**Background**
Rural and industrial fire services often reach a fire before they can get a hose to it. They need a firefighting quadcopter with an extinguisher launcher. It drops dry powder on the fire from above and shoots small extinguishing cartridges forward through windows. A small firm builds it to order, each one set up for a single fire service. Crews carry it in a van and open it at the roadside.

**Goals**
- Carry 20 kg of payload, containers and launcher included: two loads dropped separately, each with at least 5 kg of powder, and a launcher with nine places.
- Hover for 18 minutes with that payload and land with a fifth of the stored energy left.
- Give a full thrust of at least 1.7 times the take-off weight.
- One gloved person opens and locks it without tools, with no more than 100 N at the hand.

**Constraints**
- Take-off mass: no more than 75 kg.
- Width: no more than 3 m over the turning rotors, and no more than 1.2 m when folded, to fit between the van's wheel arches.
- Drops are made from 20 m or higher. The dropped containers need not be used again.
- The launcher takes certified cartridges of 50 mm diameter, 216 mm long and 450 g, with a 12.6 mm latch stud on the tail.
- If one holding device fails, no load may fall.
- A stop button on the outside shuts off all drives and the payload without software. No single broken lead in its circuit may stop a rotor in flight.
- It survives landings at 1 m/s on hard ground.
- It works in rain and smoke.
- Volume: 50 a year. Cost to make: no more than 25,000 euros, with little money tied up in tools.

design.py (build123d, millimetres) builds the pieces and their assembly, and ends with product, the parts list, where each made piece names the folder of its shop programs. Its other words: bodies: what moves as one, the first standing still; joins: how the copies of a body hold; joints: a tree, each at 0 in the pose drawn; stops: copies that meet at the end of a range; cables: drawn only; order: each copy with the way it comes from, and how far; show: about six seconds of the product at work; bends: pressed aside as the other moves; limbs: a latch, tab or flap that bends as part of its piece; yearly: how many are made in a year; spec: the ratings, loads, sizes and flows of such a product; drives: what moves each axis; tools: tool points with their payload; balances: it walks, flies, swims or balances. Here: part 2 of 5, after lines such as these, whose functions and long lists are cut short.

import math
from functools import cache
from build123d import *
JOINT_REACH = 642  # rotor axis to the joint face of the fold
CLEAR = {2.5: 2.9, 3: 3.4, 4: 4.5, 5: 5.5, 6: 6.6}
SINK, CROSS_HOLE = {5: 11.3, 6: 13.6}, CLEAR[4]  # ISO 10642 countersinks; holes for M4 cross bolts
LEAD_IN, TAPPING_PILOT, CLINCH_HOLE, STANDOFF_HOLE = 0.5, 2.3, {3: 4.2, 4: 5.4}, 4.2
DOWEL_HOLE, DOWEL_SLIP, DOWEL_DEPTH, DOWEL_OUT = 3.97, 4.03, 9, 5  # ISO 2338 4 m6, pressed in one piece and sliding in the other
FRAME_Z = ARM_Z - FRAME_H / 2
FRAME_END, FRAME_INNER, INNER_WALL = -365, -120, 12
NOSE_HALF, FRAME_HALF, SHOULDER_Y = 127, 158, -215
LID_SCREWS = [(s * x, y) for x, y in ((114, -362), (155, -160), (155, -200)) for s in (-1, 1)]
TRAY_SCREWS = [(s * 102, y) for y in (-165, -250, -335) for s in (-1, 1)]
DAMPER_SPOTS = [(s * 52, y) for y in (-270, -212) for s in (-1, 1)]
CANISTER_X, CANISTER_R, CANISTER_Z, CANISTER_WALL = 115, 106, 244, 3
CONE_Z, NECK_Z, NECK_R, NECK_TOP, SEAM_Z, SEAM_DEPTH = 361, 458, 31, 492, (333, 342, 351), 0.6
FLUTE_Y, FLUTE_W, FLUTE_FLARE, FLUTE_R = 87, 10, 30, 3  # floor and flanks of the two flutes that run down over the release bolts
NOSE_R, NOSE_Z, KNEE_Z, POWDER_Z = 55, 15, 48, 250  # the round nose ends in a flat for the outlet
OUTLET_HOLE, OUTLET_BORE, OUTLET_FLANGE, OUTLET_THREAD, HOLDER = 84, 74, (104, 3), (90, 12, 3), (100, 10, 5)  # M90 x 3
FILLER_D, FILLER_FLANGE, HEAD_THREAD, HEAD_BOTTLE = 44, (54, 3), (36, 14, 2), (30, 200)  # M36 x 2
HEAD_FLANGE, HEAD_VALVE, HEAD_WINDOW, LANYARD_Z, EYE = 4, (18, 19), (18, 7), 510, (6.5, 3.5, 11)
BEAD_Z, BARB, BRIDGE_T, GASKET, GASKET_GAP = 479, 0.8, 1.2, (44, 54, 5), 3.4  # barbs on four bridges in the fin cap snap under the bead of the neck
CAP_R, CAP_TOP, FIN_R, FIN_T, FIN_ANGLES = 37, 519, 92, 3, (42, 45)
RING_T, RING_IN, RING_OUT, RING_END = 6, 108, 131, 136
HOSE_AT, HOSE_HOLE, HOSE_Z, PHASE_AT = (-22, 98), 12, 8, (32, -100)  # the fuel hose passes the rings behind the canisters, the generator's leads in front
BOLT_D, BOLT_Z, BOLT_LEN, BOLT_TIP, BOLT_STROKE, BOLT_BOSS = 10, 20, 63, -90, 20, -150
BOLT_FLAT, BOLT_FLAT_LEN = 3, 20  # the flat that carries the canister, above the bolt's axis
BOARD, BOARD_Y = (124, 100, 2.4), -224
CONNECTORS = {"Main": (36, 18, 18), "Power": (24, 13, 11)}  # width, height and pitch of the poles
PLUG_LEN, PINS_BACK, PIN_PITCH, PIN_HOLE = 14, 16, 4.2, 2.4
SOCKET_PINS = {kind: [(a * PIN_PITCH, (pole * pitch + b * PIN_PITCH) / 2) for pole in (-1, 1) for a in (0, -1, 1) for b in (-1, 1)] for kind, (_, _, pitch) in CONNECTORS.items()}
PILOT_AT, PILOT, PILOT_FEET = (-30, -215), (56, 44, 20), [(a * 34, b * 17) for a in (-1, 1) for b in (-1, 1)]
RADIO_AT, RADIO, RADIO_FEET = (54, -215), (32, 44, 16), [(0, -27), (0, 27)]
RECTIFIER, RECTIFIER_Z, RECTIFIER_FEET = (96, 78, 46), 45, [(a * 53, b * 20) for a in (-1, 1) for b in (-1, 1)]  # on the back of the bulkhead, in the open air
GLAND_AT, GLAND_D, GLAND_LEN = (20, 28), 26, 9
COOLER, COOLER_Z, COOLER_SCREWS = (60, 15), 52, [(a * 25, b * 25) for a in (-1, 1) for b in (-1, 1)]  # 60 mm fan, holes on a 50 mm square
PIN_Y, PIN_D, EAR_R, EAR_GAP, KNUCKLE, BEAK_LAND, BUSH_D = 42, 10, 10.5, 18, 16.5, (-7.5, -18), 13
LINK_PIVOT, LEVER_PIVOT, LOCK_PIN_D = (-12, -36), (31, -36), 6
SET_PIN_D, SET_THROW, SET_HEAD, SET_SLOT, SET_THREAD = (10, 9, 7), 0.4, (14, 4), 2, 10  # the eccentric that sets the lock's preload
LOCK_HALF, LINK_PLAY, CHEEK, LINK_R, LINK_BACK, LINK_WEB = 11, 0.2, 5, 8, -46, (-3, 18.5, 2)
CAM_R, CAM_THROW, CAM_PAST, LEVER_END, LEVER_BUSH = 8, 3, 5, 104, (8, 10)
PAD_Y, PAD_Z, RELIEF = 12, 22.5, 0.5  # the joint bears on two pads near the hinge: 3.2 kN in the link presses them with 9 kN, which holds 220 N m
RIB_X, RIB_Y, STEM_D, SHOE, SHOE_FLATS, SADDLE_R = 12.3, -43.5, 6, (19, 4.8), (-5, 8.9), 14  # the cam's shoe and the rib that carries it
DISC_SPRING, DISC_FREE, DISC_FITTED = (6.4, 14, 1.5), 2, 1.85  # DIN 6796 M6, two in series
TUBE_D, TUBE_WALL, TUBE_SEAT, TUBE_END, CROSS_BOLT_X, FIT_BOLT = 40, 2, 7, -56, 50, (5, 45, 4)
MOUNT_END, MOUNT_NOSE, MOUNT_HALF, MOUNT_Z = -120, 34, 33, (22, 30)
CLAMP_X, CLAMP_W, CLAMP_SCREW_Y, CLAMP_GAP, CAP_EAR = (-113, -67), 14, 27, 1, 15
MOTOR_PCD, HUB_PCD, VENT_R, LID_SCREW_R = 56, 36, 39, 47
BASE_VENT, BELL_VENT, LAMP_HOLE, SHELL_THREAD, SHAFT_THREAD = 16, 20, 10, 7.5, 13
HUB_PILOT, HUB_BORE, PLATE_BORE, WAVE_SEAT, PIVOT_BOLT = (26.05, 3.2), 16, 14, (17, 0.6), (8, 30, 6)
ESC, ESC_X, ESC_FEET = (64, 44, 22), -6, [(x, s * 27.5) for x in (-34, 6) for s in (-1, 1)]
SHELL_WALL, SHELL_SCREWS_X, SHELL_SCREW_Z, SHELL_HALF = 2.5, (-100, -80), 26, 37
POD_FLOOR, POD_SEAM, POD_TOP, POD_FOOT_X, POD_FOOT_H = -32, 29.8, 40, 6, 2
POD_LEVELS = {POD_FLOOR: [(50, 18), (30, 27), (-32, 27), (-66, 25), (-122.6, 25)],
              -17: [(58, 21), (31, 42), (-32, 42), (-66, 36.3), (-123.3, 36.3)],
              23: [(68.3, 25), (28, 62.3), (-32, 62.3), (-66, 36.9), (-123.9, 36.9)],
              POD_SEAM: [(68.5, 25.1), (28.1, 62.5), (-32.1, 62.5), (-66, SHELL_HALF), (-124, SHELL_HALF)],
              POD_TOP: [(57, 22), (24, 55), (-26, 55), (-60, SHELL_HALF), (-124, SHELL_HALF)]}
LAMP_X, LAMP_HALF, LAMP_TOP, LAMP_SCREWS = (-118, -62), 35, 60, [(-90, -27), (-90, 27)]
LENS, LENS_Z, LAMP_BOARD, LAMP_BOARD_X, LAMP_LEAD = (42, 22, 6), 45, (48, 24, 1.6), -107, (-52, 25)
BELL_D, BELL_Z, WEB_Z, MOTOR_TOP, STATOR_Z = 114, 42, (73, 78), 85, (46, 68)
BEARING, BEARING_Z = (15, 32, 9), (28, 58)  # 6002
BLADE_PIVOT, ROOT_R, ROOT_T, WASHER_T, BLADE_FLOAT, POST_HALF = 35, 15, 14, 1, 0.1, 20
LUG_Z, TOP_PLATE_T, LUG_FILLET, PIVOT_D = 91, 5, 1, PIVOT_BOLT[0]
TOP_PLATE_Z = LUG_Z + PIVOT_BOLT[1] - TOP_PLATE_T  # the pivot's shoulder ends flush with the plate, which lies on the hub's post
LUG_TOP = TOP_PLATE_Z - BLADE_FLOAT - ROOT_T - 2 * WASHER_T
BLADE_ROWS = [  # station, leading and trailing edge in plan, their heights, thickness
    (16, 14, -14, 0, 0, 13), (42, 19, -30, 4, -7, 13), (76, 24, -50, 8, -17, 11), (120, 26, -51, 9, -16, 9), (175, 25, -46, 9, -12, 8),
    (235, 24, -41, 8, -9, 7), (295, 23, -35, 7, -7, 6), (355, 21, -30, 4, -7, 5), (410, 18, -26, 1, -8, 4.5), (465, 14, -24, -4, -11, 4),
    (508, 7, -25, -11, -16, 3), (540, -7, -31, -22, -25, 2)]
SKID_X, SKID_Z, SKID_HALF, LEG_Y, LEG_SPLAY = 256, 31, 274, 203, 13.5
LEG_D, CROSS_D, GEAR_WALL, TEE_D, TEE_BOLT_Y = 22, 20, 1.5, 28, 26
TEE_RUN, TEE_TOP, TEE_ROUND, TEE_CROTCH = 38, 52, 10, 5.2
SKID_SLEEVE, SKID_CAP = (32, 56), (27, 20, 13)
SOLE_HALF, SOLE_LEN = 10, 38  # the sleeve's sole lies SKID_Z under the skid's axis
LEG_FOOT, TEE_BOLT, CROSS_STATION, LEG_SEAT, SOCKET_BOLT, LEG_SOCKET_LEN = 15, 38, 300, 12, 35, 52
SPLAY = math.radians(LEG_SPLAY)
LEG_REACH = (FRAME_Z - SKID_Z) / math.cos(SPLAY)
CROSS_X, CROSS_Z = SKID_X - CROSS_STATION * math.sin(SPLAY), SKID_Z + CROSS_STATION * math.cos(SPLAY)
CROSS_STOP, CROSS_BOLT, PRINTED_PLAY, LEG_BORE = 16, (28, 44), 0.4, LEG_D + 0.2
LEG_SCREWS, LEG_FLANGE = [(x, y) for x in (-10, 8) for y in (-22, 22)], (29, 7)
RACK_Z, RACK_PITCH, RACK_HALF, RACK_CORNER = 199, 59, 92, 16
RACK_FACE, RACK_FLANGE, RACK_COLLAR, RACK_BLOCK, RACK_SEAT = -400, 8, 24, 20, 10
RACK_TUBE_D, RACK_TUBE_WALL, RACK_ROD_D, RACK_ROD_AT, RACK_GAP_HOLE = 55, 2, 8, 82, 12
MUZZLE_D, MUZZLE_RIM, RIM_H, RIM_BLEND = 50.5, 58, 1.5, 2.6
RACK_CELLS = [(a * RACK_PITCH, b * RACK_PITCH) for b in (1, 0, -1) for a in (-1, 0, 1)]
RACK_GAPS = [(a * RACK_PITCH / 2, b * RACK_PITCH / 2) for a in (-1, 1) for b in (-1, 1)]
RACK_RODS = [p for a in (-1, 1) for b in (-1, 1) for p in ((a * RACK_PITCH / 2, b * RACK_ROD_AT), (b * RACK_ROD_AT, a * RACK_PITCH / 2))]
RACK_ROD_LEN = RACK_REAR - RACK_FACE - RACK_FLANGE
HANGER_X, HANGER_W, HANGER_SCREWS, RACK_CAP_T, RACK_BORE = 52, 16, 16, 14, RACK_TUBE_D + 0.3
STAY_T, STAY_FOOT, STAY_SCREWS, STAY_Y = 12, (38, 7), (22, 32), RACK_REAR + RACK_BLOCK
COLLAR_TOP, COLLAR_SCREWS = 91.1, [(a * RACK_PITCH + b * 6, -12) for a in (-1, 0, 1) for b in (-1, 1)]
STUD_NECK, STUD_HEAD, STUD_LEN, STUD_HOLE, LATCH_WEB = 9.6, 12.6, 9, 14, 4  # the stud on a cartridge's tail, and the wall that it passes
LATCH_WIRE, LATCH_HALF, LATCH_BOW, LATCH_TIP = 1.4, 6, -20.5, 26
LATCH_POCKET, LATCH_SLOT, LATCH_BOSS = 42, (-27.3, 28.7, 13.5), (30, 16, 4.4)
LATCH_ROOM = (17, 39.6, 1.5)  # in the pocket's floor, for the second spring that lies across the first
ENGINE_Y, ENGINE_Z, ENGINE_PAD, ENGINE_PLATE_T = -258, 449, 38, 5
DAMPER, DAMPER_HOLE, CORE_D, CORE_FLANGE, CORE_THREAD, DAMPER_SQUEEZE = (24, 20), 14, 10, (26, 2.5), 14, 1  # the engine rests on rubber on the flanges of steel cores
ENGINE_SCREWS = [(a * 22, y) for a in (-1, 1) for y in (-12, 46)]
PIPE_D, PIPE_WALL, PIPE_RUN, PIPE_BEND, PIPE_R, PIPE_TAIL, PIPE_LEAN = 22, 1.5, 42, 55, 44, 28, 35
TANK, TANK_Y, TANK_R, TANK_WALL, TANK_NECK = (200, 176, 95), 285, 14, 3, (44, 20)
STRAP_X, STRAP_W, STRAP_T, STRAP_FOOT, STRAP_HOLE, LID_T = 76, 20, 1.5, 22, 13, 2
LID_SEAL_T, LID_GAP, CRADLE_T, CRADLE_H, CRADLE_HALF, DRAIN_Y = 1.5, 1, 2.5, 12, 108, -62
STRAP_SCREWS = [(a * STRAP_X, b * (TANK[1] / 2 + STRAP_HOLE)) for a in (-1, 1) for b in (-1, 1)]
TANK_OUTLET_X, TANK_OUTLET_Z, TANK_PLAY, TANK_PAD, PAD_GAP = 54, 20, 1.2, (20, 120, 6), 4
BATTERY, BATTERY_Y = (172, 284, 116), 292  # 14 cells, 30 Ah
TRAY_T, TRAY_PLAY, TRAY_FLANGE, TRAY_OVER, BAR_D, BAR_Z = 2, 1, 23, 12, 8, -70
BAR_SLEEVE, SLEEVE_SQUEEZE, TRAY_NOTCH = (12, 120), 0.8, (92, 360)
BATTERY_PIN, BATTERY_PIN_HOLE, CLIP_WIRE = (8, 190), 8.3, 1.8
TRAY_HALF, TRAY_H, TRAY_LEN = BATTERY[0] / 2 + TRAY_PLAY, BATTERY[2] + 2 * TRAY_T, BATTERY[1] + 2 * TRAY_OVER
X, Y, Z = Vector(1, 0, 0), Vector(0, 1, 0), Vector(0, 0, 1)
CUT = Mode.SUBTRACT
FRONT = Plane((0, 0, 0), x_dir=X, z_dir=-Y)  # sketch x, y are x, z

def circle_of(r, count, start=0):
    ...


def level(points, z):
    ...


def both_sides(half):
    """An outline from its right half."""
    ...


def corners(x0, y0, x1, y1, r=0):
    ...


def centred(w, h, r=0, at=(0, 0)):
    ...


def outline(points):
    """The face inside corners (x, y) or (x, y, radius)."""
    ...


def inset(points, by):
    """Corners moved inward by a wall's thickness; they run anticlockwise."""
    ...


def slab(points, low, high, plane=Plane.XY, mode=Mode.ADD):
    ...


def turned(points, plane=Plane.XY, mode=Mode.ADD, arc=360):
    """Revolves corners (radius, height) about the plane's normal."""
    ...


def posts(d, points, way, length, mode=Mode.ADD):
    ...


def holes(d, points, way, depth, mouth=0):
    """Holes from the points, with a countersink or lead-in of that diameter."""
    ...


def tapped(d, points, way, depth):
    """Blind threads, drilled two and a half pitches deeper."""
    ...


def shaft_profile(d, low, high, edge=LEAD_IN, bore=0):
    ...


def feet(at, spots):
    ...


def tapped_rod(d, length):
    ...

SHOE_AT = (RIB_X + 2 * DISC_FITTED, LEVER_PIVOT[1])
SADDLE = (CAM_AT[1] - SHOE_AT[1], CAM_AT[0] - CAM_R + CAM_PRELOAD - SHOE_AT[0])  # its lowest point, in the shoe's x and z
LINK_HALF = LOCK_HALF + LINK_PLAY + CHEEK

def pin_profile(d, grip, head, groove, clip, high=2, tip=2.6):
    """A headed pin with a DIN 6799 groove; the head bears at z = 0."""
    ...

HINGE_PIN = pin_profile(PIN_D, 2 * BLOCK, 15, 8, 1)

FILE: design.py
LOCK_PIN = pin_profile(LOCK_PIN_D, 2 * LINK_HALF, 9.5, 5, 0.7)
SHOE_CLIP_X = RELIEF - 2 * (DISC_FREE - DISC_FITTED)
CAM_SHOE = pin_profile(STEM_D, SHOE_AT[0] - SHOE_CLIP_X - 0.1, SHOE[0], 5, 0.7, SHOE[1], 1.4)
BUSH_FLANGE, BUSH_BORE, BUSH_SEAT = EAR_GAP - KNUCKLE - 0.15, PIN_D + 0.03, BUSH_D - 0.04  # bonded, not pressed: the knuckle has no hoop stress, and the glue parts bronze from aluminium
HINGE_BUSH = [(BUSH_BORE / 2, -14), (BUSH_D / 2 - 0.3, -14), (BUSH_SEAT / 2, -13.2), (BUSH_SEAT / 2, 0), (9, 0), (9, BUSH_FLANGE), (BUSH_BORE / 2 + 0.3, BUSH_FLANGE), (BUSH_BORE / 2, BUSH_FLANGE - 0.3)]
SET_R, SET_STEP = [d / 2 - 0.025 for d in SET_PIN_D], (0.3 - CHEEK, CHEEK - 2 * LINK_HALF, 0.3 - 2 * LINK_HALF)
SET_PIN = [(0, SET_STEP[2]), (SET_R[2] - 0.3, SET_STEP[2]), (SET_R[2], SET_STEP[2] + 0.3), (SET_R[2], SET_STEP[1]), (SET_R[0], SET_STEP[1]), (SET_R[0], 0.2), (SET_HEAD[0] / 2, 0.2), (SET_HEAD[0] / 2, SET_HEAD[1]), (0, SET_HEAD[1])]


@cache
def make_set_pin():
    """The link's pivot. A driver in its slot shortens or lengthens the link; a screw then clamps it to the far cheek."""
    with BuildPart() as pin:
        turned(SET_PIN)
        slab(centred(20, 20), SET_STEP[1], SET_STEP[0], mode=CUT)
        posts(2 * SET_R[1], [(0, -SET_THROW, SET_STEP[1])], Z, SET_STEP[0] - SET_STEP[1])
        slab(centred(20, SET_SLOT), SET_HEAD[1] - SET_SLOT, SET_HEAD[1], mode=CUT)
        tapped(4, [(0, 0, SET_STEP[2])], Z, SET_THREAD)
    return pin.part


@cache
def make_cam_shoe():
    """It stands on two disc springs, so 0.03 of wear costs 5 % of the preload. A lip keeps the cam from slipping out; a flat on the socket keeps the shoe from turning."""
    (x, z), r = SADDLE, SHOE[0] / 2
    with BuildPart() as shoe:
        turned(CAM_SHOE)
        slab([(x - CAM_R, z, CAM_R), (x + SADDLE_R, z, SADDLE_R), (x + SADDLE_R, z + 30), (x - CAM_R, z + 30)], -r - 1, r + 1, FRONT, CUT)
        for flat in SHOE_FLATS:
            slab(corners(flat, -r, math.copysign(r + 1, flat), r), 0, SHOE[1], mode=CUT)
    return shoe.part


@cache
def make_hinge_pin():
    with BuildPart() as pin:
        turned(HINGE_PIN)
    return pin.part


@cache
def make_lock_pin():
    with BuildPart() as pin:
        turned(LOCK_PIN)
    return pin.part


@cache
def make_hinge_bush():
    with BuildPart() as bush:
        turned(HINGE_BUSH)
    return bush.part


@cache
def make_arm_tube(roll):
    with BuildPart() as tube:
        with BuildSketch(Plane.YZ.offset(TUBE_SEAT - JOINT_REACH)):
            Circle(TUBE_D / 2)
            Circle(TUBE_D / 2 - TUBE_WALL, mode=CUT)
        extrude(amount=JOINT_REACH - TUBE_SEAT + TUBE_END)
        across = Z.rotate(Axis.X, roll)
        holes(FIT_BOLT[0], [Vector(CROSS_BOLT_X - JOINT_REACH, 0, 0) - across * TUBE_D], across, 2 * TUBE_D)
        holes(4.1, [(CLAMP_X[1], 0, 0)], Z, TUBE_D)
    return tube.part


# ---------------------------------------------------------------- Motor pod
MOTOR_SCREWS, HUB_SCREWS = circle_of(MOTOR_PCD / 2, 4, 45), circle_of(HUB_PCD / 2, 4, 45)
LID_HOLES = circle_of(LID_SCREW_R, 2, 90)
CLAMP_SCREWS = [(x, s * CLAMP_SCREW_Y) for x in CLAMP_X for s in (-1, 1)]
BASE_TOP, SPIGOT_D = MOUNT_Z[1] + 8, 40


@cache
def make_motor_mount():
    low, high = MOUNT_Z
    with BuildPart() as mount:
        slab([(MOUNT_END, -MOUNT_HALF), (MOUNT_NOSE, -MOUNT_HALF, 20), (MOUNT_NOSE, MOUNT_HALF, 20), (MOUNT_END, MOUNT_HALF)], low, high)
        for x in CLAMP_X:
            slab(centred(CLAMP_W, 2 * MOUNT_HALF, 0, (x, 0)), CLAMP_GAP, low)
        holes(TUBE_D, [(MOUNT_END, 0, 0)], X, CLAMP_X[1] + CLAMP_W / 2 - MOUNT_END)
        slab(centred(26, 38, 6, (sum(CLAMP_X) / 2, 0)), low, high, mode=CUT)
        holes(SPIGOT_D + 0.05, [(0, 0, high)], -Z, high - BEARING_Z[0] + 0.1, SPIGOT_D + 0.05 + 2 * LEAD_IN)
        holes(28.5, [(0, 0, low)], Z, high - low)
        holes(CLEAR[5], level(MOTOR_SCREWS, low), Z, high - low, SINK[5])
        holes(3, level(ESC_FEET, low), Z, high - low)
        holes(CLEAR[3], level(LAMP_SCREWS, low), Z, high - low)
        holes(LAMP_HOLE, level([LAMP_LEAD], low), Z, high - low)
        holes(DOWEL_HOLE, [(CLAMP_X[1], 0, high)], -Z, high - 15)
        tapped(5, level(CLAMP_SCREWS, CLAMP_GAP), Z, 11)
        for side in (-1, 1):
            tapped(3, [(x, side * MOUNT_HALF, SHELL_SCREW_Z) for x in SHELL_SCREWS_X], Y * -side, SHELL_THREAD)
    return mount.part


def clamp_cap(d, half, thick, crown, width, screws):
    """Half a tube clamp below y = 0, z along the tube."""
    with BuildPart() as cap:
        slab(both_sides([(half, -CLAMP_GAP), (half, -thick, 1), *crown]), -width / 2, width / 2)
        holes(d, [(0, 0, -width / 2)], Z, width)
        holes(CLEAR[5], [(s * screws, 0, 0) for s in (-1, 1)], -Y, thick)
    return cap.part


@cache
def make_clamp_cap():
    return clamp_cap(TUBE_D, MOUNT_HALF, CAP_EAR, [(20.5, -CAP_EAR, 5.2), (10.5, -25, 16)], CLAMP_W, CLAMP_SCREW_Y)


BEARING_TOP = BEARING_Z[1] + BEARING[2]
BEARING_SEAT, BEARING_PRELOAD = BEARING[1] + 0.02, 0.1  # the outer rings are bonded; the inner spacer is short by the pair's end play
SPIGOT_END = BEARING_Z[0] + 0.3
MOTOR_BASE = [(16.5, SPIGOT_END), (SPIGOT_D / 2 - 0.5, SPIGOT_END), (SPIGOT_D / 2, SPIGOT_END + 0.5), (SPIGOT_D / 2, MOUNT_Z[1]), (49.5, MOUNT_Z[1]), (50, MOUNT_Z[1] + 0.5), (50, BASE_TOP), (23, BASE_TOP), (23, STATOR_Z[0]),
              (20.98, STATOR_Z[0]), (20.98, 68), (20.5, 69), (14, 69), (14, BEARING_TOP), (BEARING_SEAT / 2, BEARING_TOP), (BEARING_SEAT / 2, SPIGOT_END + 0.5)]
MOTOR_BELL = [(56, BELL_Z), (BELL_D / 2, BELL_Z), (BELL_D / 2, WEB_Z[1]), (25, WEB_Z[1]), (25, MOTOR_TOP - 0.5), (24.5, MOTOR_TOP), (10.5, MOTOR_TOP), (10, MOTOR_TOP - 0.5), (10, WEB_Z[0]),
              (53.5, WEB_Z[0]), (53.5, STATOR_Z[1]), (55.5, STATOR_Z[1]), (55.5, BELL_Z + 0.5)]
SHAFT_END = BEARING_Z[0] + 0.3
MOTOR_SHAFT = [(0, SHAFT_END), (7, SHAFT_END), (7.5, SHAFT_END + 1), (7.5, BEARING_TOP), (9.5, BEARING_TOP), (10.03, BEARING_TOP + 1.5), (10.03, MOTOR_TOP), (13, MOTOR_TOP), (13, MOTOR_TOP + 2.5), (12.5, MOTOR_TOP + 3), (0, MOTOR_TOP + 3)]
SPACER_H = BEARING_Z[1] - BEARING_Z[0] - BEARING[2]
INNER_SPACER, OUTER_SPACER = shaft_profile(19, 0, SPACER_H - BEARING_PRELOAD, 0.3, 15.1), shaft_profile(31.9, 0, SPACER_H, 0.3, 28)
RETAINER = shaft_profile(19.5, 0, 2, 0.3, CLEAR[6])


@cache
def make_motor_base():
    with BuildPart() as base:
        turned(MOTOR_BASE)
        holes(5, level(MOTOR_SCREWS, MOUNT_Z[1]), Z, 8)
        holes(BASE_VENT, level(circle_of(VENT_R, 4) + circle_of(VENT_R + 2, 4, 45), MOUNT_Z[1]), Z, 8)
    return base.part


@cache
def make_motor_bell():
    with BuildPart() as bell:
        turned(MOTOR_BELL)
        holes(BELL_VENT, level(circle_of(VENT_R, 6), WEB_Z[0]), Z, 5)
        holes(4, level(HUB_SCREWS, WEB_Z[0]), Z, MOTOR_TOP - WEB_Z[0])
        holes(3, level(LID_HOLES, WEB_Z[0]), Z, 5)
    return bell.part


@cache
def make_motor_shaft():
    with BuildPart() as shaft:
        turned(MOTOR_SHAFT)
        tapped(6, [(0, 0, SHAFT_END)], Z, SHAFT_THREAD)
    return shaft.part


@cache
def make_inner_spacer():
    with BuildPart() as spacer:
        turned(INNER_SPACER)
    return spacer.part


@cache
def make_outer_spacer():
    with BuildPart() as spacer:
        turned(OUTER_SPACER)
    return spacer.part


@cache
def make_shaft_retainer():
    with BuildPart() as washer:
        turned(RETAINER)
    return washer.part


@cache
def make_motor_lid():
    """Its vanes throw the motor's cooling air out through the slots in the rim."""
    rim = BELL_D / 2 + 1
    with BuildPart() as lid:
        turned([(25.3, MOTOR_TOP - 2.5), (rim, MOTOR_TOP - 2.5), (rim, MOTOR_TOP, 1.5), (25.3, MOTOR_TOP)])
        for k in range(14):
            slab([(36, -0.8), (52, -0.8), (rim - 0.5, -4), (rim - 0.5, 4), (52, 0.8), (36, 0.8)], WEB_Z[1], MOTOR_TOP - 2, Plane.XY.rotated((0, 0, 90 + 360 * k / 14)))
        posts(8, level(LID_HOLES, WEB_Z[1]), Z, 5)
        holes(CLEAR[3], level(LID_HOLES, MOTOR_TOP), -Z, MOTOR_TOP - WEB_Z[1])
    return lid.part


BLADE_PINS = [(-BLADE_PIVOT, 0), (BLADE_PIVOT, 0)]
HUB_OUTLINE = both_sides([(POST_HALF, -POST_HALF), (BLADE_PIVOT + 14, -12, 11), (BLADE_PIVOT + 14, 12, 11), (POST_HALF, POST_HALF)])
POST_X = BLADE_PIVOT - ROOT_R - 0.1


@cache
def make_propeller_hub():
    with BuildPart() as hub:
        slab(both_sides([(POST_X, MOTOR_TOP), (POST_X, LUG_Z, LUG_FILLET), (60, LUG_Z), (60, LUG_TOP), (POST_X, LUG_TOP, LUG_FILLET), (POST_X, TOP_PLATE_Z)]), -POST_HALF - 1, POST_HALF + 1, FRONT)
        slab(HUB_OUTLINE, MOTOR_TOP, TOP_PLATE_Z, mode=Mode.INTERSECT)
        holes(HUB_PILOT[0], [(0, 0, MOTOR_TOP)], Z, HUB_PILOT[1], HUB_PILOT[0] + 2 * LEAD_IN)
        holes(HUB_BORE, [(0, 0, MOTOR_TOP)], Z, 40)
        holes(CLEAR[4], level(HUB_SCREWS, MOTOR_TOP), Z, 40)
        holes(PIVOT_D, level(BLADE_PINS, MOTOR_TOP), Z, 40)
    return hub.part


@cache
def make_hub_plate():
    with BuildPart() as plate:
        slab(HUB_OUTLINE, 0, TOP_PLATE_T)
        holes(PIVOT_D, level(BLADE_PINS, 0), Z, TOP_PLATE_T)
        holes(WAVE_SEAT[0], level(BLADE_PINS, 0), Z, WAVE_SEAT[1])
        holes(CLEAR[4], level(HUB_SCREWS, 0), Z, TOP_PLATE_T)
        holes(PLATE_BORE, [(0, 0, 0)], Z, TOP_PLATE_T)
    return plate.part


def blade_section(hand, x, lead, trail, lead_z, trail_z, thick):
    nose, tail = Vector(x, hand * lead, lead_z), Vector(x, hand * trail, trail_z)
    shape = [(1, 0.05), (0.75, 0.32), (0.5, 0.52), (0.28, 0.58), (0.12, 0.47), (0.03, 0.26), (0, 0), (0.03, -0.22), (0.12, -0.36), (0.28, -0.42), (0.5, -0.34), (0.75, -0.2), (1, -0.05)]
    points = [nose + (tail - nose) * along + Z * (up * thick * 0.9) for along, up in shape]
    return Wire([Edge.make_spline(points, parameters=[0, 2, 4, 5.8, 7.2, 8.2, 9, 9.8, 10.8, 12.2, 14, 16, 18]), Edge.make_line(points[-1], points[0])])


@cache
def make_blade(hand):
    """hand 1 turns anticlockwise seen from above."""
    with BuildPart() as blade:
        add(Solid.make_loft([blade_section(hand, *row) for row in BLADE_ROWS]))
        slab([(-ROOT_R, -ROOT_R, ROOT_R), (24, -ROOT_R, 3), (24, ROOT_R, 3), (-ROOT_R, ROOT_R, ROOT_R)], -ROOT_T / 2, ROOT_T / 2)
        holes(PIVOT_D + 0.05, [(0, 0, -ROOT_T)], Z, 2 * ROOT_T)
    return blade.part


def pod_outline(z, wall=0):
    return inset([(x, -y) for x, y in reversed(POD_LEVELS[z])] + POD_LEVELS[z], wall)


def pod_body(low, high, wall=0):
    """The faceted pod between two of its levels, or the room in it."""
    shift = {POD_FLOOR: wall, POD_TOP: -wall}
    return Solid.make_loft([(Plane.XY.offset(z + shift.get(z, 0)) * outline(pod_outline(z, wall))).outer_wire() for z in POD_LEVELS if low <= z <= high], ruled=True)


def pod_foot(wall=0):
    """The step under the pod's outer end, or the room in it."""
    nose, corner = POD_LEVELS[POD_FLOOR][:2]
    half = [nose, corner, (POD_FOOT_X, corner[1])]
    plan = [(x, -y) for x, y in reversed(half)] + half
    return Solid.make_loft([(Plane.XY.offset(POD_FLOOR + wall - down) * outline(inset(plan, wall + down / 2))).outer_wire() for down in (0, POD_FOOT_H)], ruled=True)


def pod_moulding():
    with BuildPart() as ribs:
        for side in (-1, 1):
            for x in SHELL_SCREWS_X:
                add(Solid.make_loft([(Plane.XY.offset(z) * outline(corners(x - half, side * y, x + half, side * 40))).outer_wire() for z, half, y in ((-22, 3.6, MOUNT_HALF - 0.4), (POD_SEAM, 3, MOUNT_HALF + 0.2))], ruled=True))
        add(pod_body(POD_FLOOR, POD_SEAM), mode=Mode.INTERSECT)
    with BuildPart() as shell:
        add([pod_body(POD_FLOOR, POD_SEAM), pod_foot()])
        add([pod_body(POD_FLOOR, POD_SEAM, SHELL_WALL), pod_foot(SHELL_WALL)], mode=CUT)
        slab([(-20.3, -20.4, 20.3), (20.3, -20.4, 20.3), (21.4, 40), (-21.4, 40)], -130, -119, Plane.YZ, CUT)
        for x in range(-24, 30, 12):
            slab(centred(5, 36, 2.4, (x, 0)), POD_FLOOR - POD_FOOT_H, POD_FLOOR + SHELL_WALL, mode=CUT)  # air inlets
        add(ribs.part)
    return shell.part


@cache
def make_pod_shell():
    with BuildPart() as shell:
        add(pod_moulding())
        for side in (-1, 1):
            holes(CLEAR[3], [(x, side * SHELL_HALF, SHELL_SCREW_Z) for x in SHELL_SCREWS_X], Y * -side, 5)
    return shell.part


@cache
def make_pod_collar():
    with BuildPart() as collar:
        slab(pod_outline(POD_SEAM, SHELL_WALL + 0.2), POD_SEAM - 3.5, POD_SEAM + 1.5)
        slab(pod_outline(POD_SEAM, SHELL_WALL + 2), POD_SEAM - 3.5, POD_SEAM + 1.5, mode=CUT)  # spigot
        add(pod_body(POD_SEAM, POD_TOP) - pod_body(POD_SEAM, POD_TOP, SHELL_WALL))
        slab(corners(-130, -50, LAMP_X[1] + 0.5, 50), 0, POD_TOP, mode=CUT)
        slab(corners(-70, -MOUNT_HALF - 0.4, 0, MOUNT_HALF + 0.4), 0, POD_TOP, mode=CUT)
        holes(103, [(0, 0, POD_TOP)], -Z, 2 * SHELL_WALL)
    return collar.part


@cache
def make_lamp_housing():
    (x0, x1), floor, wall = LAMP_X, MOUNT_Z[1], 2.5
    section = both_sides([(LAMP_HALF, floor - 5), (LAMP_HALF, LAMP_TOP - 8, 3), (LAMP_HALF - 8, LAMP_TOP, 3)])
    with BuildPart() as housing:
        slab(section, x0, x1, Plane.YZ)
        for x in (x0 + 8, x0 + 21, x0 + 42):
            slab(centred(3, 100, 0, (x, 0)), LAMP_TOP - 1.2, LAMP_TOP, mode=CUT)
        for side in (-1, 1):
            for z in (floor + 8, floor + 16):
                slab(corners(x0 + 5, side * (LAMP_HALF - 1.2), x1 - 5, side * 40), z, z + 3, mode=CUT)
        slab(inset(section, wall), x0 + wall, x1 - wall, Plane.YZ, CUT)
        posts(8, level(LAMP_SCREWS, floor), Z, LAMP_TOP - floor - 4)
        for side in (-1, 1):
            slab(corners(LAMP_BOARD_X - 3.6, side * 22.5, LAMP_BOARD_X + 2, side * 27), floor, LAMP_TOP - 2)
            slab(corners(LAMP_BOARD_X - 3.6, side * 26, LAMP_BOARD_X + 2, side * 33), floor, LAMP_TOP - 9)
        slab(corners(LAMP_BOARD_X - 1.8, -LAMP_BOARD[0] / 2 - 0.2, LAMP_BOARD_X + 0.2, LAMP_BOARD[0] / 2 + 0.2), floor, floor + LAMP_BOARD[1] + 0.3, mode=CUT)
        slab(centred(300, 300), 0, floor, mode=CUT)
        slab(centred(LENS[0] - 4, LENS[1] - 4, 3, (0, LENS_Z)), x0, x0 + wall, Plane.YZ, CUT)
        slab(centred(8, 20, 3, (LAMP_LEAD[1] - 3, floor)), x1 - wall, x1, Plane.YZ, CUT)
        holes(TAPPING_PILOT, level(LAMP_SCREWS, floor), Z, 10)
    return housing.part


@cache
def make_lamp_lens():
    with BuildPart() as lens:
        slab(centred(*LENS[:2], 4), 0, LENS[2])
        slab(centred(LENS[0] - 4.3, LENS[1] - 4.3, 3), -2.5, 0)
    return lens.part


@cache
def make_lamp_board():
    with BuildPart() as board:
        slab(centred(*LAMP_BOARD[:2], 1), 0, LAMP_BOARD[2])
    return board.part


# ---------------------------------------------------------------- Landing gear
DOWN_LEG = Vector(math.sin(SPLAY), 0, -math.cos(SPLAY))
LEG_LEN = math.floor(10 * (LEG_REACH - LEG_SEAT - LEG_FOOT)) / 10
LEG_BOLTS = [TEE_BOLT - LEG_FOOT, CROSS_STATION - LEG_FOOT, LEG_REACH - SOCKET_BOLT - LEG_FOOT]
SKID_BOLTS = [s * (LEG_Y - TEE_BOLT_Y) for s in (-1, 1)]
CROSS_HALF = round(CROSS_X - CROSS_STOP, 1)
CROSS_BOLTS = [s * (CROSS_X - x) for s in (-1, 1) for x in CROSS_BOLT]
BOLT_PAD = TEE_D / 2 + 0.5


def drilled_tube(d, wall, low, high, bolts=()):
    with BuildPart() as tube:
        with BuildSketch(Plane.XY.offset(low)):
            Circle(d / 2)
            Circle(d / 2 - wall, mode=CUT)
        extrude(amount=high - low)
        if bolts:
            holes(CROSS_HOLE, [(0, -d, z) for z in bolts], Y, 2 * d)
    return tube.part


@cache
def make_leg():
    return drilled_tube(LEG_D, GEAR_WALL, 0, LEG_LEN, LEG_BOLTS)


@cache
def make_skid():
    return drilled_tube(LEG_D, GEAR_WALL, -SKID_HALF, SKID_HALF, SKID_BOLTS)


@cache
def make_cross_tube():
    return drilled_tube(CROSS_D, GEAR_WALL, -CROSS_HALF, CROSS_HALF, CROSS_BOLTS)


@cache
def make_leg_socket():
    mouth, across = DOWN_LEG * LEG_SOCKET_LEN, Y.cross(DOWN_LEG) * 15
    with BuildPart() as socket:
        slab([(-18, 0), (18, 0), *[(p.X, p.Z, 2) for p in (mouth - across, mouth + across)]], -LEG_FLANGE[0], LEG_FLANGE[0], FRONT)
        for side in (-1, 1):
            slab(corners(-40, side * BOLT_PAD, 40, side * 40), -70, -LEG_FLANGE[1], mode=CUT)
        holes(LEG_BORE, [mouth], -DOWN_LEG, LEG_SOCKET_LEN - LEG_SEAT, LEG_BORE + 2 * LEAD_IN)
        holes(CLEAR[5], level(LEG_SCREWS, 0), -Z, LEG_FLANGE[1])
        holes(CROSS_HOLE, [DOWN_LEG * SOCKET_BOLT - Y * 20], Y, 40)
    return socket.part


@cache
def make_skid_tee():
    r = TEE_D / 2
    with BuildPart() as tee:
        slab([(-r, -r), (TEE_RUN, -r), (TEE_RUN, r), (r, r, TEE_CROTCH), (r, TEE_TOP), (-r, TEE_TOP)], -r, r, Plane.YZ)
        fillet([e for face in tee.faces().filter_by(Axis.X) for e in face.edges() if e.center().Y < TEE_RUN - 1 and e.center().Z < TEE_TOP - 1], TEE_ROUND)
        holes(LEG_BORE, [(0, TEE_RUN, 0)], -Y, TEE_RUN + r, LEG_BORE + 2 * LEAD_IN)
        holes(LEG_BORE, [(0, 0, TEE_TOP)], -Z, TEE_TOP - LEG_FOOT, LEG_BORE + 2 * LEAD_IN)
        holes(CROSS_HOLE, [(0, -r, TEE_BOLT)], Y, TEE_D)
        holes(CROSS_HOLE, [(-r, TEE_BOLT_Y, 0)], X, TEE_D)
    return tee.part


@cache
def make_skid_sleeve():
    """Microcellular polyurethane of 500 kg/m3. In a landing at 1.2 m/s its 20 mm sole gives 12 and takes a leg's 13 J at about 2.6 kN; the tee stays 4 off the ground."""
    r, length = SKID_SLEEVE[0] / 2, SKID_SLEEVE[1]
    with BuildPart() as sleeve:
        slab(both_sides([(SOLE_HALF, -SKID_Z, 3), (r - 1, -3)]), -length, 0, FRONT)
        slab([(1, 0), (2.5, -SKID_Z, 3), (SOLE_LEN, -SKID_Z, 3), (length - 2, -r - 1, 3), (length - 1, 0)], -r, r, Plane.YZ, Mode.INTERSECT)
        turned([(0, 0), (r, 0, 3), (r, -length, 3), (0, -length)], FRONT)
        holes(LEG_BORE, [(0, 0, 0)], Y, length)
    return sleeve.part

@cache
def make_corner_clamp():
    leg, bolts, sleeve = Plane((0, 0, 0), x_dir=Y, z_dir=DOWN_LEG), [0, *(-x for x in CROSS_BOLT)], CROSS_BOLT[1] + 12
    with BuildPart() as clamp:
        turned(shaft_profile(TEE_D, -22, 22, 1), leg)
        turned(shaft_profile(CROSS_D + 7, -sleeve, 0, 1), Plane.YZ)
        posts(10, [(x, -BOLT_PAD, 0) for x in bolts], Y, 2 * BOLT_PAD)
        for way in (-1, 1):
            holes(LEG_D + PRINTED_PLAY, [DOWN_LEG * (22 * way)], DOWN_LEG * -way, 22, LEG_D + 1.2)
        holes(CROSS_D + PRINTED_PLAY, [(-sleeve, 0, 0)], X, sleeve + 0.4 - CROSS_STOP, CROSS_D + 1.2)
        holes(CROSS_HOLE, [(x, -20, 0) for x in bolts], Y, 40)
    return clamp.part


# ---------------------------------------------------------------- Canisters
LEDGE_Z = FRAME_Z + BOLT_Z + BOLT_FLAT - CANISTER_Z
CANISTER = [(0, NOSE_Z), (NOSE_R, NOSE_Z, 8), (CANISTER_R, KNEE_Z, CANISTER_R - 1), (CANISTER_R, CONE_Z, 12), (NECK_R - 2, NECK_Z + 6, 6), (NECK_R - 2, BEAD_Z - 2, 2), (NECK_R, BEAD_Z, 4), (NECK_R, NECK_TOP, 4), (0, NECK_TOP)]
HEAD_Z, OUTLET_LEN = NECK_TOP + FILLER_FLANGE[1], OUTLET_FLANGE[1] + OUTLET_THREAD[1]


def flutes(wall):
    """Two flutes from the nose up to a ledge each: the canister is lowered on to its bolts, which stay out. wall: as seen from inside."""
    reach = CANISTER_R + 14
    section = both_sides([(FLUTE_W / 2, FLUTE_Y), (FLUTE_W / 2 + (reach - FLUTE_Y) * math.tan(math.radians(FLUTE_FLARE)), reach)])
    with BuildPart() as flute:
        slab(inset(section, -wall), 0, LEDGE_Z + wall)
        fillet(flute.edges(), FLUTE_R + wall)
        mirror(about=Plane.XZ)
    return flute.part


def seams(r, half):
    for z in SEAM_Z:
        turned([(r + SEAM_DEPTH, z - half), (r + SEAM_DEPTH, z + half), (r - SEAM_DEPTH, z)], mode=CUT)


def canister_body():
    with BuildPart() as body:
        turned(CANISTER)
        turned(corners(NECK_R - 2.5, BEAD_Z - 1, NECK_R, BEAD_Z + 3))
        seams(CANISTER_R, 2)
        add(flutes(0), mode=CUT)
    return body.part


def canister_room(wall):
    with BuildPart() as room:
        turned([(0, *p[1:]) if k in (0, len(CANISTER) - 1) else p for k, p in enumerate(inset(CANISTER, wall))])
        seams(CANISTER_R - wall, 4)
        add(flutes(wall), mode=CUT)
    return room.part


@cache
def make_canister():
    """It empties in the air, so it is let go from 20 m or more. Its fall pulls the lanyard of the discharge head; 1.2 s later and 11 m under the aircraft
    the gas stands at 2 bar, the disc in the nose bursts, and the powder is blown down on the fire. The wall then bears 9.4 MPa where it is a fifth thin."""
    with BuildPart() as shell:
        add(canister_body())
        add(canister_room(CANISTER_WALL), mode=CUT)
        holes(FILLER_D, [(0, 0, NECK_TOP)], -Z, 2 * CANISTER_WALL)
        holes(OUTLET_HOLE, [(0, 0, NOSE_Z)], Z, 2 * CANISTER_WALL)
    return shell.part


@cache
def make_powder_charge():
    with BuildPart() as powder:
        add(canister_room(CANISTER_WALL + 0.05))
        add(flutes(CANISTER_WALL + 1), mode=CUT)  # the moulded wall is thicker in their corners
        slab(centred(300, 300), POWDER_Z, NECK_TOP, mode=CUT)
        posts(OUTLET_BORE - 0.1, [(0, 0, NOSE_Z - OUTLET_LEN)], Z, 2 * OUTLET_LEN)
    return powder.part


FIN_ROOT, FIN_SLOT_TOP = CAP_R - 3, CAP_TOP - 4


@cache
def make_fin_cap():
    """Each bridge is fast at both ends, so the barbs stay in when the full canister is lifted by its cap. No gas presses on it: the head is screwed in."""
    bore, seat, mouth, throat = NECK_R + 0.3, HEAD_Z + HEAD_FLANGE + GASKET_GAP, NECK_Z + 1, NECK_Z + 8
    with BuildPart() as cap:
        turned([(NECK_R + 3.5, mouth), (CAP_R + 1.5, mouth), (CAP_R + 1.5, NECK_Z + 8), (CAP_R, NECK_Z + 9), (CAP_R, CAP_TOP - 16), (CAP_R + 1.5, CAP_TOP - 15), (CAP_R + 1.5, CAP_TOP, 3), (0, CAP_TOP),
                (0, CAP_TOP - 3), (FILLER_D / 2, CAP_TOP - 3), (FILLER_D / 2, seat), (bore, seat), (bore, throat)])
        slab(centred(*HEAD_WINDOW, 3, (0, LANYARD_Z)), 0, CAP_R + 2, Plane.YZ.rotated((0, 0, 45)), CUT)  # for the lanyard and the head's safety pin
        for k in range(4):
            radial = Plane.XY.rotated((0, 0, 90 * k))
            turned(corners(NECK_R, throat, CAP_R - 2.5, seat), radial.rotated((0, 0, 26)), CUT, 38)
            turned([(bore, seat), (bore, BEAD_Z - 1.05), (NECK_R - BARB, BEAD_Z - 1.05), (NECK_R - BARB, BEAD_Z - 2), (bore, BEAD_Z - 7), (bore, throat), (bore + BRIDGE_T, throat), (bore + BRIDGE_T, seat)], radial.rotated((0, 0, 33)), arc=24)
            slab(corners(FIN_ROOT + 1, -FIN_T - 0.5, CAP_R + 6, FIN_T + 0.5, 1), mouth, FIN_SLOT_TOP, radial)
            slab(corners(FIN_ROOT, -FIN_T / 2 - 0.1, FIN_R, FIN_T / 2 + 0.1), mouth, FIN_SLOT_TOP, radial, CUT)
    return cap.part


@cache
def make_fin():
    def over_cone(r):
        return r, CONE_Z + (CANISTER_R - r) * (NECK_Z + 6 - CONE_Z) / (CANISTER_R - NECK_R + 2) + 3

    with BuildPart() as fin:
        slab([over_cone(FIN_ROOT), (*over_cone(FIN_R), 1), (FIN_R, CAP_TOP, 3), (CAP_R + 8, FIN_SLOT_TOP), (FIN_ROOT, FIN_SLOT_TOP)], 0, FIN_T)
    return fin.part


# ---------------------------------------------------------------- Cartridge rack
RACK_OUTLINE = both_sides([(RACK_HALF - RACK_CORNER, -RACK_HALF, 6), (RACK_HALF, RACK_CORNER - RACK_HALF, 6), (RACK_HALF, RACK_HALF - RACK_CORNER, 6), (RACK_HALF - RACK_CORNER, RACK_HALF, 6)])
HANGER_Y = CROSS_Z - RACK_Z
HANGER_HOLES = [(a * HANGER_X, HANGER_Y + b * HANGER_SCREWS) for a in (-1, 1) for b in (-1, 1)]
RACK_TUBE_LEN, GRIP_RING_SEAT = RACK_ROD_LEN + RACK_SEAT - 0.5, (53.6, 3.2)  # the ring is squeezed by a fifth
LATCH_FLOOR = -RACK_SEAT - LATCH_WEB
RACK_WEB = RACK_FLANGE - RIM_H


@cache
def make_rack_front_block():
    top = [p for c in (RACK_PITCH, 0, -RACK_PITCH) for p in ((c + 14, COLLAR_TOP, 8), (c - 14, COLLAR_TOP, 8), (c - RACK_PITCH / 2, RACK_PITCH + 13, 5.2))][:-1]
    collars = [(a * x - b * y, b * x + a * y, r) for a, b in ((1, 0), (0, 1), (-1, 0), (0, -1)) for x, y, r in top]
    with BuildPart() as block:
        with BuildSketch():
            with Locations(RACK_CELLS):
                Circle(MUZZLE_RIM / 2 + RIM_BLEND)
            offset(amount=-RIM_BLEND)
        extrude(amount=RACK_FLANGE)
        slab(RACK_OUTLINE, 0, RACK_WEB)
        slab(collars, -RACK_COLLAR, 0)
        holes(RACK_BORE, level(RACK_CELLS, -RACK_COLLAR), Z, RACK_COLLAR, RACK_BORE + 2 * LEAD_IN)
        holes(GRIP_RING_SEAT[0], level(RACK_CELLS, 0), Z, GRIP_RING_SEAT[1])
        holes(MUZZLE_D, level(RACK_CELLS, RACK_FLANGE), -Z, RACK_FLANGE, MUZZLE_D + 2)
        holes(RACK_GAP_HOLE, level(RACK_GAPS, RACK_FLANGE), -Z, RACK_FLANGE + RACK_COLLAR)
        holes(CLEAR[4], level(RACK_RODS, 0), Z, RACK_FLANGE)
        holes(3, [(x, COLLAR_TOP, z) for x, z in COLLAR_SCREWS], -Y, 7)
    return block.part


@cache
def make_rack_rear_block():
    x0, x1, top = HANGER_X - HANGER_W / 2, HANGER_X + HANGER_W / 2, HANGER_Y + HANGER_SCREWS + 7
    with BuildPart() as block:
        slab(both_sides(RACK_OUTLINE[:4] + [(x1, RACK_HALF, 5.2), (x1, top, 3), (x0, top, 3), (x0, RACK_HALF, 5.2)]), -RACK_BLOCK, 0)
        holes(RACK_BORE, level(RACK_CELLS, 0), -Z, RACK_SEAT, RACK_BORE + 2 * LEAD_IN)
        holes(STUD_HOLE, level(RACK_CELLS, 0), -Z, RACK_BLOCK)
        holes(LATCH_POCKET, level(RACK_CELLS, LATCH_FLOOR), -Z, RACK_BLOCK)
        for x, y in RACK_CELLS:
            slab(corners(x + LATCH_SLOT[0], y - LATCH_SLOT[2] / 2, x + LATCH_SLOT[1], y + LATCH_SLOT[2] / 2, 2.6), -RACK_BLOCK, LATCH_FLOOR, mode=CUT)
            slab(corners(x - LATCH_SLOT[2] / 2, y + LATCH_SLOT[0], x + LATCH_SLOT[2] / 2, y + LATCH_SLOT[1], 2.6), -RACK_BLOCK, LATCH_FLOOR + LATCH_ROOM[2], mode=CUT)
            slab(centred(*LATCH_ROOM[:2], 2.6, (x, y)), -RACK_BLOCK, LATCH_FLOOR + LATCH_ROOM[2], mode=CUT)
        holes(CLEAR[4], level(RACK_RODS, 0), -Z, RACK_BLOCK)
        holes(4, level(RACK_GAPS, 0), -Z, RACK_BLOCK)
        holes(5, level(HANGER_HOLES, 0), -Z, RACK_BLOCK)
        holes(CROSS_D, [(-RACK_HALF, HANGER_Y, CLAMP_GAP)], X, 2 * RACK_HALF)
    return block.part


@cache
def make_latch_spring():
    """Its legs snap behind a cartridge's stud and stay 0.5 spread on the ramp: they pull the cartridge on to its seat with 36 N, and let go at 90 N.
    A second spring lies across the first, 1.5 further forward, and holds alone."""
    with BuildPart() as spring:
        with BuildLine() as path:
            leg = Line((LATCH_TIP, -LATCH_HALF), (LATCH_BOW, -LATCH_HALF))
            bow = JernArc(leg @ 1, leg % 1, LATCH_HALF, -180)
            Line(bow @ 1, (LATCH_TIP, LATCH_HALF))
        with BuildSketch(Plane(leg @ 0, z_dir=X)):
            Circle(LATCH_WIRE / 2)
        sweep(path=path.line)
    return spring.part


@cache
def make_rack_cap():
    return clamp_cap(CROSS_D, HANGER_SCREWS + 7, RACK_CAP_T + CLAMP_GAP, [], HANGER_W, HANGER_SCREWS)


STAY_BOLTS = [CROSS_Z - FRAME_Z + s * HANGER_SCREWS for s in (-1, 1)]


@cache
def make_rack_stay():
    """Ties a hanger to the nose frame, so that the rack can't turn about the cross tube. x runs aft, y up from the frame's underside."""
    (reach, foot), end = STAY_FOOT, STAY_BOLTS[0] - 7
    with BuildPart() as stay:
        slab([(0, 0), (0, end), (STAY_T, end, 2), (STAY_T, -foot, 5.2), (reach, -foot, 2), (reach, 0)], -HANGER_W / 2, HANGER_W / 2)
        holes(CLEAR[5], [(0, y, 0) for y in STAY_BOLTS], X, STAY_T)
        holes(CLEAR[5], [(x, 0, 0) for x in STAY_SCREWS], -Y, foot)
    return stay.part


@cache
def make_rack_tube():
    return drilled_tube(RACK_TUBE_D, RACK_TUBE_WALL, 0, RACK_TUBE_LEN)


@cache
def make_rack_rod():
    return tapped_rod(RACK_ROD_D, RACK_ROD_LEN)


# ---------------------------------------------------------------- Tank, battery tray, engine plate
def tank_body(wall):
    with BuildPart() as tank:
        slab(centred(TANK[0] - 2 * wall, TANK[1] - 2 * wall), wall, TANK[2] - wall)
        fillet(tank.edges(), TANK_R - wall)
    return tank.part


TANK_FILLER, TANK_OUTLET = 40, 10


@cache
def make_fuel_tank():
    with BuildPart() as tank:
        add(tank_body(0))
        add(tank_body(TANK_WALL), mode=CUT)
        holes(TANK_FILLER, [(0, 0, TANK[2])], -Z, 2 * TANK_WALL)
        holes(TANK_OUTLET, [(TANK_OUTLET_X, -TANK[1] / 2, TANK_OUTLET_Z)], Y, 2 * TANK_WALL)
    return tank.part


CRADLE_LEN = TANK[1] + 2 * STRAP_FOOT + 2 * CRADLE_T + 1
STRAP_SEAT = CRADLE_H - CRADLE_T  # above the tank's underside
LID_RIM = [(FRAME_HALF + 3, RING_END - 4.5, 3), (FRAME_HALF + 3, -SHOULDER_Y, 30), (NOSE_HALF - 3, 3 - FRAME_END, 8)]


@cache
def make_tail_lid():
    rear = TANK_Y + CRADLE_LEN / 2
    with BuildPart() as lid:
        slab(both_sides(LID_RIM + [(94, 3 - FRAME_END, 6), (94, rear, 6)]), 0, LID_T)
        holes(CLEAR[3], [(x, -y, 0) for x, y in LID_SCREWS], Z, LID_T)
        holes(CLINCH_HOLE[4], level(feet((0, TANK_Y), STRAP_SCREWS), 0), Z, LID_T)
    return lid.part


@cache
def make_lid_gasket():
    with BuildPart() as gasket:
        slab(both_sides(LID_RIM), 0, LID_SEAL_T)
        slab(both_sides([(FRAME_HALF - 8, RING_END + 2, 4), (FRAME_HALF - 8, -SHOULDER_Y, 30), (NOSE_HALF - 15, -FRAME_END - 8, 6)]), 0, LID_SEAL_T, mode=CUT)
        holes(CLEAR[3], [(x, -y, 0) for x, y in LID_SCREWS], Z, LID_SEAL_T)
    return gasket.part


@cache
def make_tank_cradle():  # a drip tray under tank and cock; it drains to the side, away from battery and engine
    t, rim = CRADLE_T, centred(2 * CRADLE_HALF, CRADLE_LEN, 8)
    with BuildPart() as cradle:
        slab(rim, 0, CRADLE_H)
        slab(inset(rim, t), t, CRADLE_H, mode=CUT)
        for x, y in STRAP_SCREWS:
            slab(corners(x - 7, y - math.copysign(7, y), x + 7, math.copysign(CRADLE_LEN / 2, y), 2), 0, CRADLE_H)
        for x, y in ((a, b * 45) for a in (-1, 1) for b in (-1, 1)):
            slab([(x * CRADLE_HALF, 0), (x * CRADLE_HALF, 2 * CRADLE_H, 1), (x * (TANK[0] / 2 + 3), 2 * CRADLE_H), (x * (TANK[0] / 2 + TANK_PLAY), 2 * CRADLE_H - 4), (x * (TANK[0] / 2 + TANK_PLAY), 0)], y - 2, y + 2, FRONT)
        posts(6.4, [(CRADLE_HALF - 1, DRAIN_Y, t + 2)], X, 13)
        holes(4, [(CRADLE_HALF - t - 1, DRAIN_Y, t + 2)], X, 20)
        holes(CLEAR[4], level(STRAP_SCREWS, 0), Z, CRADLE_H)
    return cradle.part


@cache
def make_tank_strap():
    t, half, high, toe = STRAP_T, TANK[1] / 2 + TANK_PLAY, TANK[2] + PAD_GAP - STRAP_SEAT, TANK[1] / 2 + STRAP_FOOT
    with BuildPart() as strap:
        slab(both_sides([(half, high, t), (half, 0, 2 * t), (toe, 0), (toe, t), (half + t, t, t), (half + t, high + t, 2 * t)]), -STRAP_W / 2, STRAP_W / 2, Plane.YZ)
        holes(CLEAR[4], [(0, y, 0) for _, y in STRAP_SCREWS[:2]], Z, t)
    return strap.part


BAR_Y, BATTERY_PIN_Y = SLEEVE_SQUEEZE - (BATTERY[1] + BAR_SLEEVE[0]) / 2, (BATTERY[1] + BATTERY_PIN[0]) / 2  # the sleeve of the front bar presses the pack against the pin
TRAY_HOLES = [(x, -y - BATTERY_Y) for x, y in TRAY_SCREWS]


@cache
def make_battery_tray():
    t, half = TRAY_T, TRAY_HALF
    with BuildPart() as tray:
        slab(both_sides([(half + t, -TRAY_H, 2 * t), (half + t, -t, t), (half + TRAY_FLANGE, -t), (half + TRAY_FLANGE, 0), (half, 0, 2 * t), (half, t - TRAY_H, t)]), -TRAY_LEN / 2, TRAY_LEN / 2, FRONT)
        for y in range(-114, 115, 38):
            slab(centred(22, 76, 10.9, (y, -TRAY_H / 2)), -half - t, half + t, Plane.YZ, CUT)
            slab(centred(130, 22, 10.9, (0, y)), -TRAY_H, t - TRAY_H, mode=CUT)
        for side in (-1, 1):
            slab(corners(side * TRAY_NOTCH[0], TRAY_NOTCH[1] - BATTERY_Y, side * 130, TRAY_LEN, 2), -t, 0, mode=CUT)  # clears the open lock levers and the height sensor's beam
        holes(CLEAR[5], level(TRAY_HOLES, 0), -Z, t)
        for d, y in ((CLEAR[4], BAR_Y), (BATTERY_PIN_HOLE, BATTERY_PIN_Y)):
            holes(d, [(-half - t, y, BAR_Z)], X, 2 * (half + t))
    return tray.part


@cache
def make_battery_bar():
    return tapped_rod(BAR_D, 2 * TRAY_HALF)


ENGINE_DAMPERS = [(x, y - ENGINE_Y) for x, y in DAMPER_SPOTS]


@cache
def make_engine_plate():
    with BuildPart() as plate:
        slab(corners(-66, -26, 66, 60, 12), 0, ENGINE_PLATE_T)
        slab(centred(84, 30, 10, (0, 17)), 0, ENGINE_PLATE_T, mode=CUT)
        holes(DAMPER_HOLE, level(ENGINE_DAMPERS, 0), Z, ENGINE_PLATE_T)
        holes(CLEAR[5], level(ENGINE_SCREWS, 0), Z, ENGINE_PLATE_T)
    return plate.part


CORE_LEN = 2 * DAMPER[1] + ENGINE_PLATE_T - DAMPER_SQUEEZE
DAMPER_CORE = [(0, 0), (CORE_D / 2 - LEAD_IN, 0), (CORE_D / 2, -LEAD_IN), (CORE_D / 2, -CORE_LEN), (CORE_FLANGE[0] / 2, -CORE_LEN), (CORE_FLANGE[0] / 2, -CORE_LEN - CORE_FLANGE[1]), (0, -CORE_LEN - CORE_FLANGE[1])]


@cache
def make_damper_core():  # its flange is wider than the plate's hole, so the engine stays if the rubber fails
    with BuildPart() as core:
        turned(DAMPER_CORE)
        tapped(6, [(0, 0, 0)], -Z, CORE_THREAD)
    return core.part


@cache
def make_tail_pipe():
    with BuildPart() as pipe:
        with BuildLine(Plane.XZ) as path:
            run = Line((0, 0), (0, PIPE_RUN))
            bend = JernArc(run @ 1, run % 1, PIPE_R, -PIPE_BEND)
            Line(bend @ 1, bend @ 1 + (bend % 1) * PIPE_TAIL)
        with BuildSketch():
            Circle(PIPE_D / 2)
            Circle(PIPE_D / 2 - PIPE_WALL, mode=CUT)
        sweep(path=path.line)
    return pipe.part


# ---------------------------------------------------------------- Bought units
@cache
def make_stator():  # 24 teeth, 100 x 22
    low, high = STATOR_Z
    with BuildPart() as stator:
        with BuildSketch(Plane.XY.offset(low)):
            Circle(37)
            Circle(21, mode=CUT)
            with PolarLocations(29, 8):
                Circle(4.5, mode=CUT)
            with PolarLocations(43, 24):
                Rectangle(13.5, 4)
            with PolarLocations(49, 24):
                Rectangle(1.4, 10.5)
        extrude(amount=high - low)
        with BuildSketch(Plane.XY.offset(low - 3.5)):
            with PolarLocations(42.8, 24):
                RectangleRounded(10, 8.6, 1.5)
        extrude(amount=high - low + 7)
    return stator.part


@cache
def make_magnet_ring():  # 28 poles
    with BuildPart() as ring:
        with BuildSketch(Plane.XY.offset(STATOR_Z[0])):
            Circle(55.45)
            Circle(53.5, mode=CUT)
            with PolarLocations(52.2, 28):
                Rectangle(3.4, 9.5)
        extrude(amount=STATOR_Z[1] - STATOR_Z[0])
    return ring.part


@cache
def make_ring(bore, outside, width):
    with BuildPart() as ring:
        turned(corners(bore / 2, 0, outside / 2, width))
    return ring.part


@cache
def make_disc_spring():
    bore, outside, thick = DISC_SPRING
    with BuildPart() as spring:
        turned([(bore / 2, 0), (outside / 2, DISC_FITTED - thick), (outside / 2, DISC_FITTED), (bore / 2, thick)])
    return spring.part


@cache
def make_o_ring(bore, cord):
    with BuildPart() as ring:
        Torus((bore + cord) / 2, cord / 2)
    return ring.part


def cased_unit(size, spots, foot=3):
    """A cased module with screw lugs."""
    with BuildPart() as unit:
        slab(centred(*size[:2], 4), 0, size[2])
        for x, y in spots:
            inner = (max(min(x, size[0] / 2 - 5), 5 - size[0] / 2), max(min(y, size[1] / 2 - 5), 5 - size[1] / 2))
            slab(corners(min(x, inner[0]) - 4.5, min(y, inner[1]) - 4.5, max(x, inner[0]) + 4.5, max(y, inner[1]) + 4.5, 3), 0, foot)
        holes(CLEAR[3], level(spots, 0), Z, foot)
    return unit.part


@cache
def make_speed_controller():
    with BuildPart() as unit:
        add(cased_unit(ESC, [(x - ESC_X, y) for x, y in ESC_FEET]))
        for y in range(-15, 16, 6):
            slab(centred(70, 3, 0, (0, y)), ESC[2] - 4, ESC[2], mode=CUT)
    return unit.part


@cache
def make_generator_controller():  # seen from behind: a heat sink with the engine's leads potted in underneath and a gland through the bulkhead
    spots, high = feet((0, COOLER_Z - RECTIFIER_Z), COOLER_SCREWS), RECTIFIER[2]
    with BuildPart() as unit:
        add(cased_unit(RECTIFIER, RECTIFIER_FEET))
        for y in range(-21, 36, 4):
            slab(centred(RECTIFIER[0], 2.6, 0, (0, y)), high - 26, high, mode=CUT)
        posts(7, level(spots, 0), Z, high)
        holes(3, level(spots, high), -Z, 8)
        posts(GLAND_D, [(-GLAND_AT[0], GLAND_AT[1] - RECTIFIER_Z, 0)], -Z, GLAND_LEN)
    return unit.part


@cache
def make_flight_controller():
    return cased_unit(PILOT, PILOT_FEET)


@cache
def make_radio():
    return cased_unit(RADIO, RADIO_FEET)


@cache
def make_damper(d, high, thread, stud):
    with BuildPart() as damper:
        turned([(0, -stud), (thread / 2, -stud), (thread / 2, 0), (d / 2, 0), (d / 2, high * 0.2), (d * 0.42, high / 2), (d / 2, high * 0.8), (d / 2, high), (0, high)])
        holes(thread, [(0, 0, high)], -Z, high / 2 + 1)
    return damper.part


@cache
def make_engine_damper():
    r, high, bore = DAMPER[0] / 2, DAMPER[1], CORE_D / 2
    with BuildPart() as bush:
        turned([(bore, -ENGINE_PLATE_T / 2), (DAMPER_HOLE / 2, -ENGINE_PLATE_T / 2), (DAMPER_HOLE / 2, 0), (r, 0), (r, high, 2), (bore, high)])
    return bush.part


def keyed_section(kind, wall=0):
    half, high = CONNECTORS[kind][0] / 2, CONNECTORS[kind][1]
    return inset([(-half, 0), (half, 0), (half, high - 3), (half - 3, high), (-half, high)], wall)


@cache
def make_socket(kind):
    with BuildPart() as socket:
        slab(keyed_section(kind), -22, 0, Plane.YZ)
        slab(keyed_section(kind, 1.5), -10, 0, Plane.YZ, CUT)
        posts(PIN_HOLE - 0.2, [(u - PINS_BACK, v, 0) for u, v in SOCKET_PINS[kind]], -Z, BOARD[2] + 1.5)
    return socket.part


@cache
def make_plug(kind):
    with BuildPart() as plug:
        slab(keyed_section(kind), 0, PLUG_LEN, Plane.YZ)
        slab(keyed_section(kind, 1.48), -9.5, 0, Plane.YZ)  # a tight push fit in its socket
    return plug.part


@cache
def make_cooling_fan():  # frame and rotor are one piece
    size, deep = COOLER
    with BuildPart() as fan:
        slab(centred(size, size, 4), 0, deep)
        holes(size - 3, [(0, 0, 0)], Z, deep)
        holes(CLEAR[3], level(COOLER_SCREWS, 0), Z, deep)
        posts(25, [(0, 0, 1)], Z, deep - 1)
        for k in range(4):
            slab(corners(10, -1.2, size / 2 - 1, 1.2), deep - 2, deep, Plane.XY.rotated((0, 0, 90 * k)))
        for k in range(7):
            slab([(-5, 2), (-4, 2), (5, deep - 3), (4, deep - 3)], 11, size / 2 - 3, Plane.YZ.rotated((0, 0, 360 * k / 7)))
    return fan.part


@cache
def make_hose_clip():
    with BuildPart() as clip:
        slab(corners(-5, -5, 5, 11, 1), 0, 2)
        slab(corners(-4.5, 0, 4.5, HOSE_Z + 3, 1), -11, -5, FRONT)
        holes(6, [(0, 5, HOSE_Z)], Y, 6)
        slab(centred(4.6, 6, 0, (0, HOSE_Z + 3)), -11, -5, FRONT, CUT)
        holes(CLEAR[4], [(0, 0, 0)], Z, 2)
    return clip.part
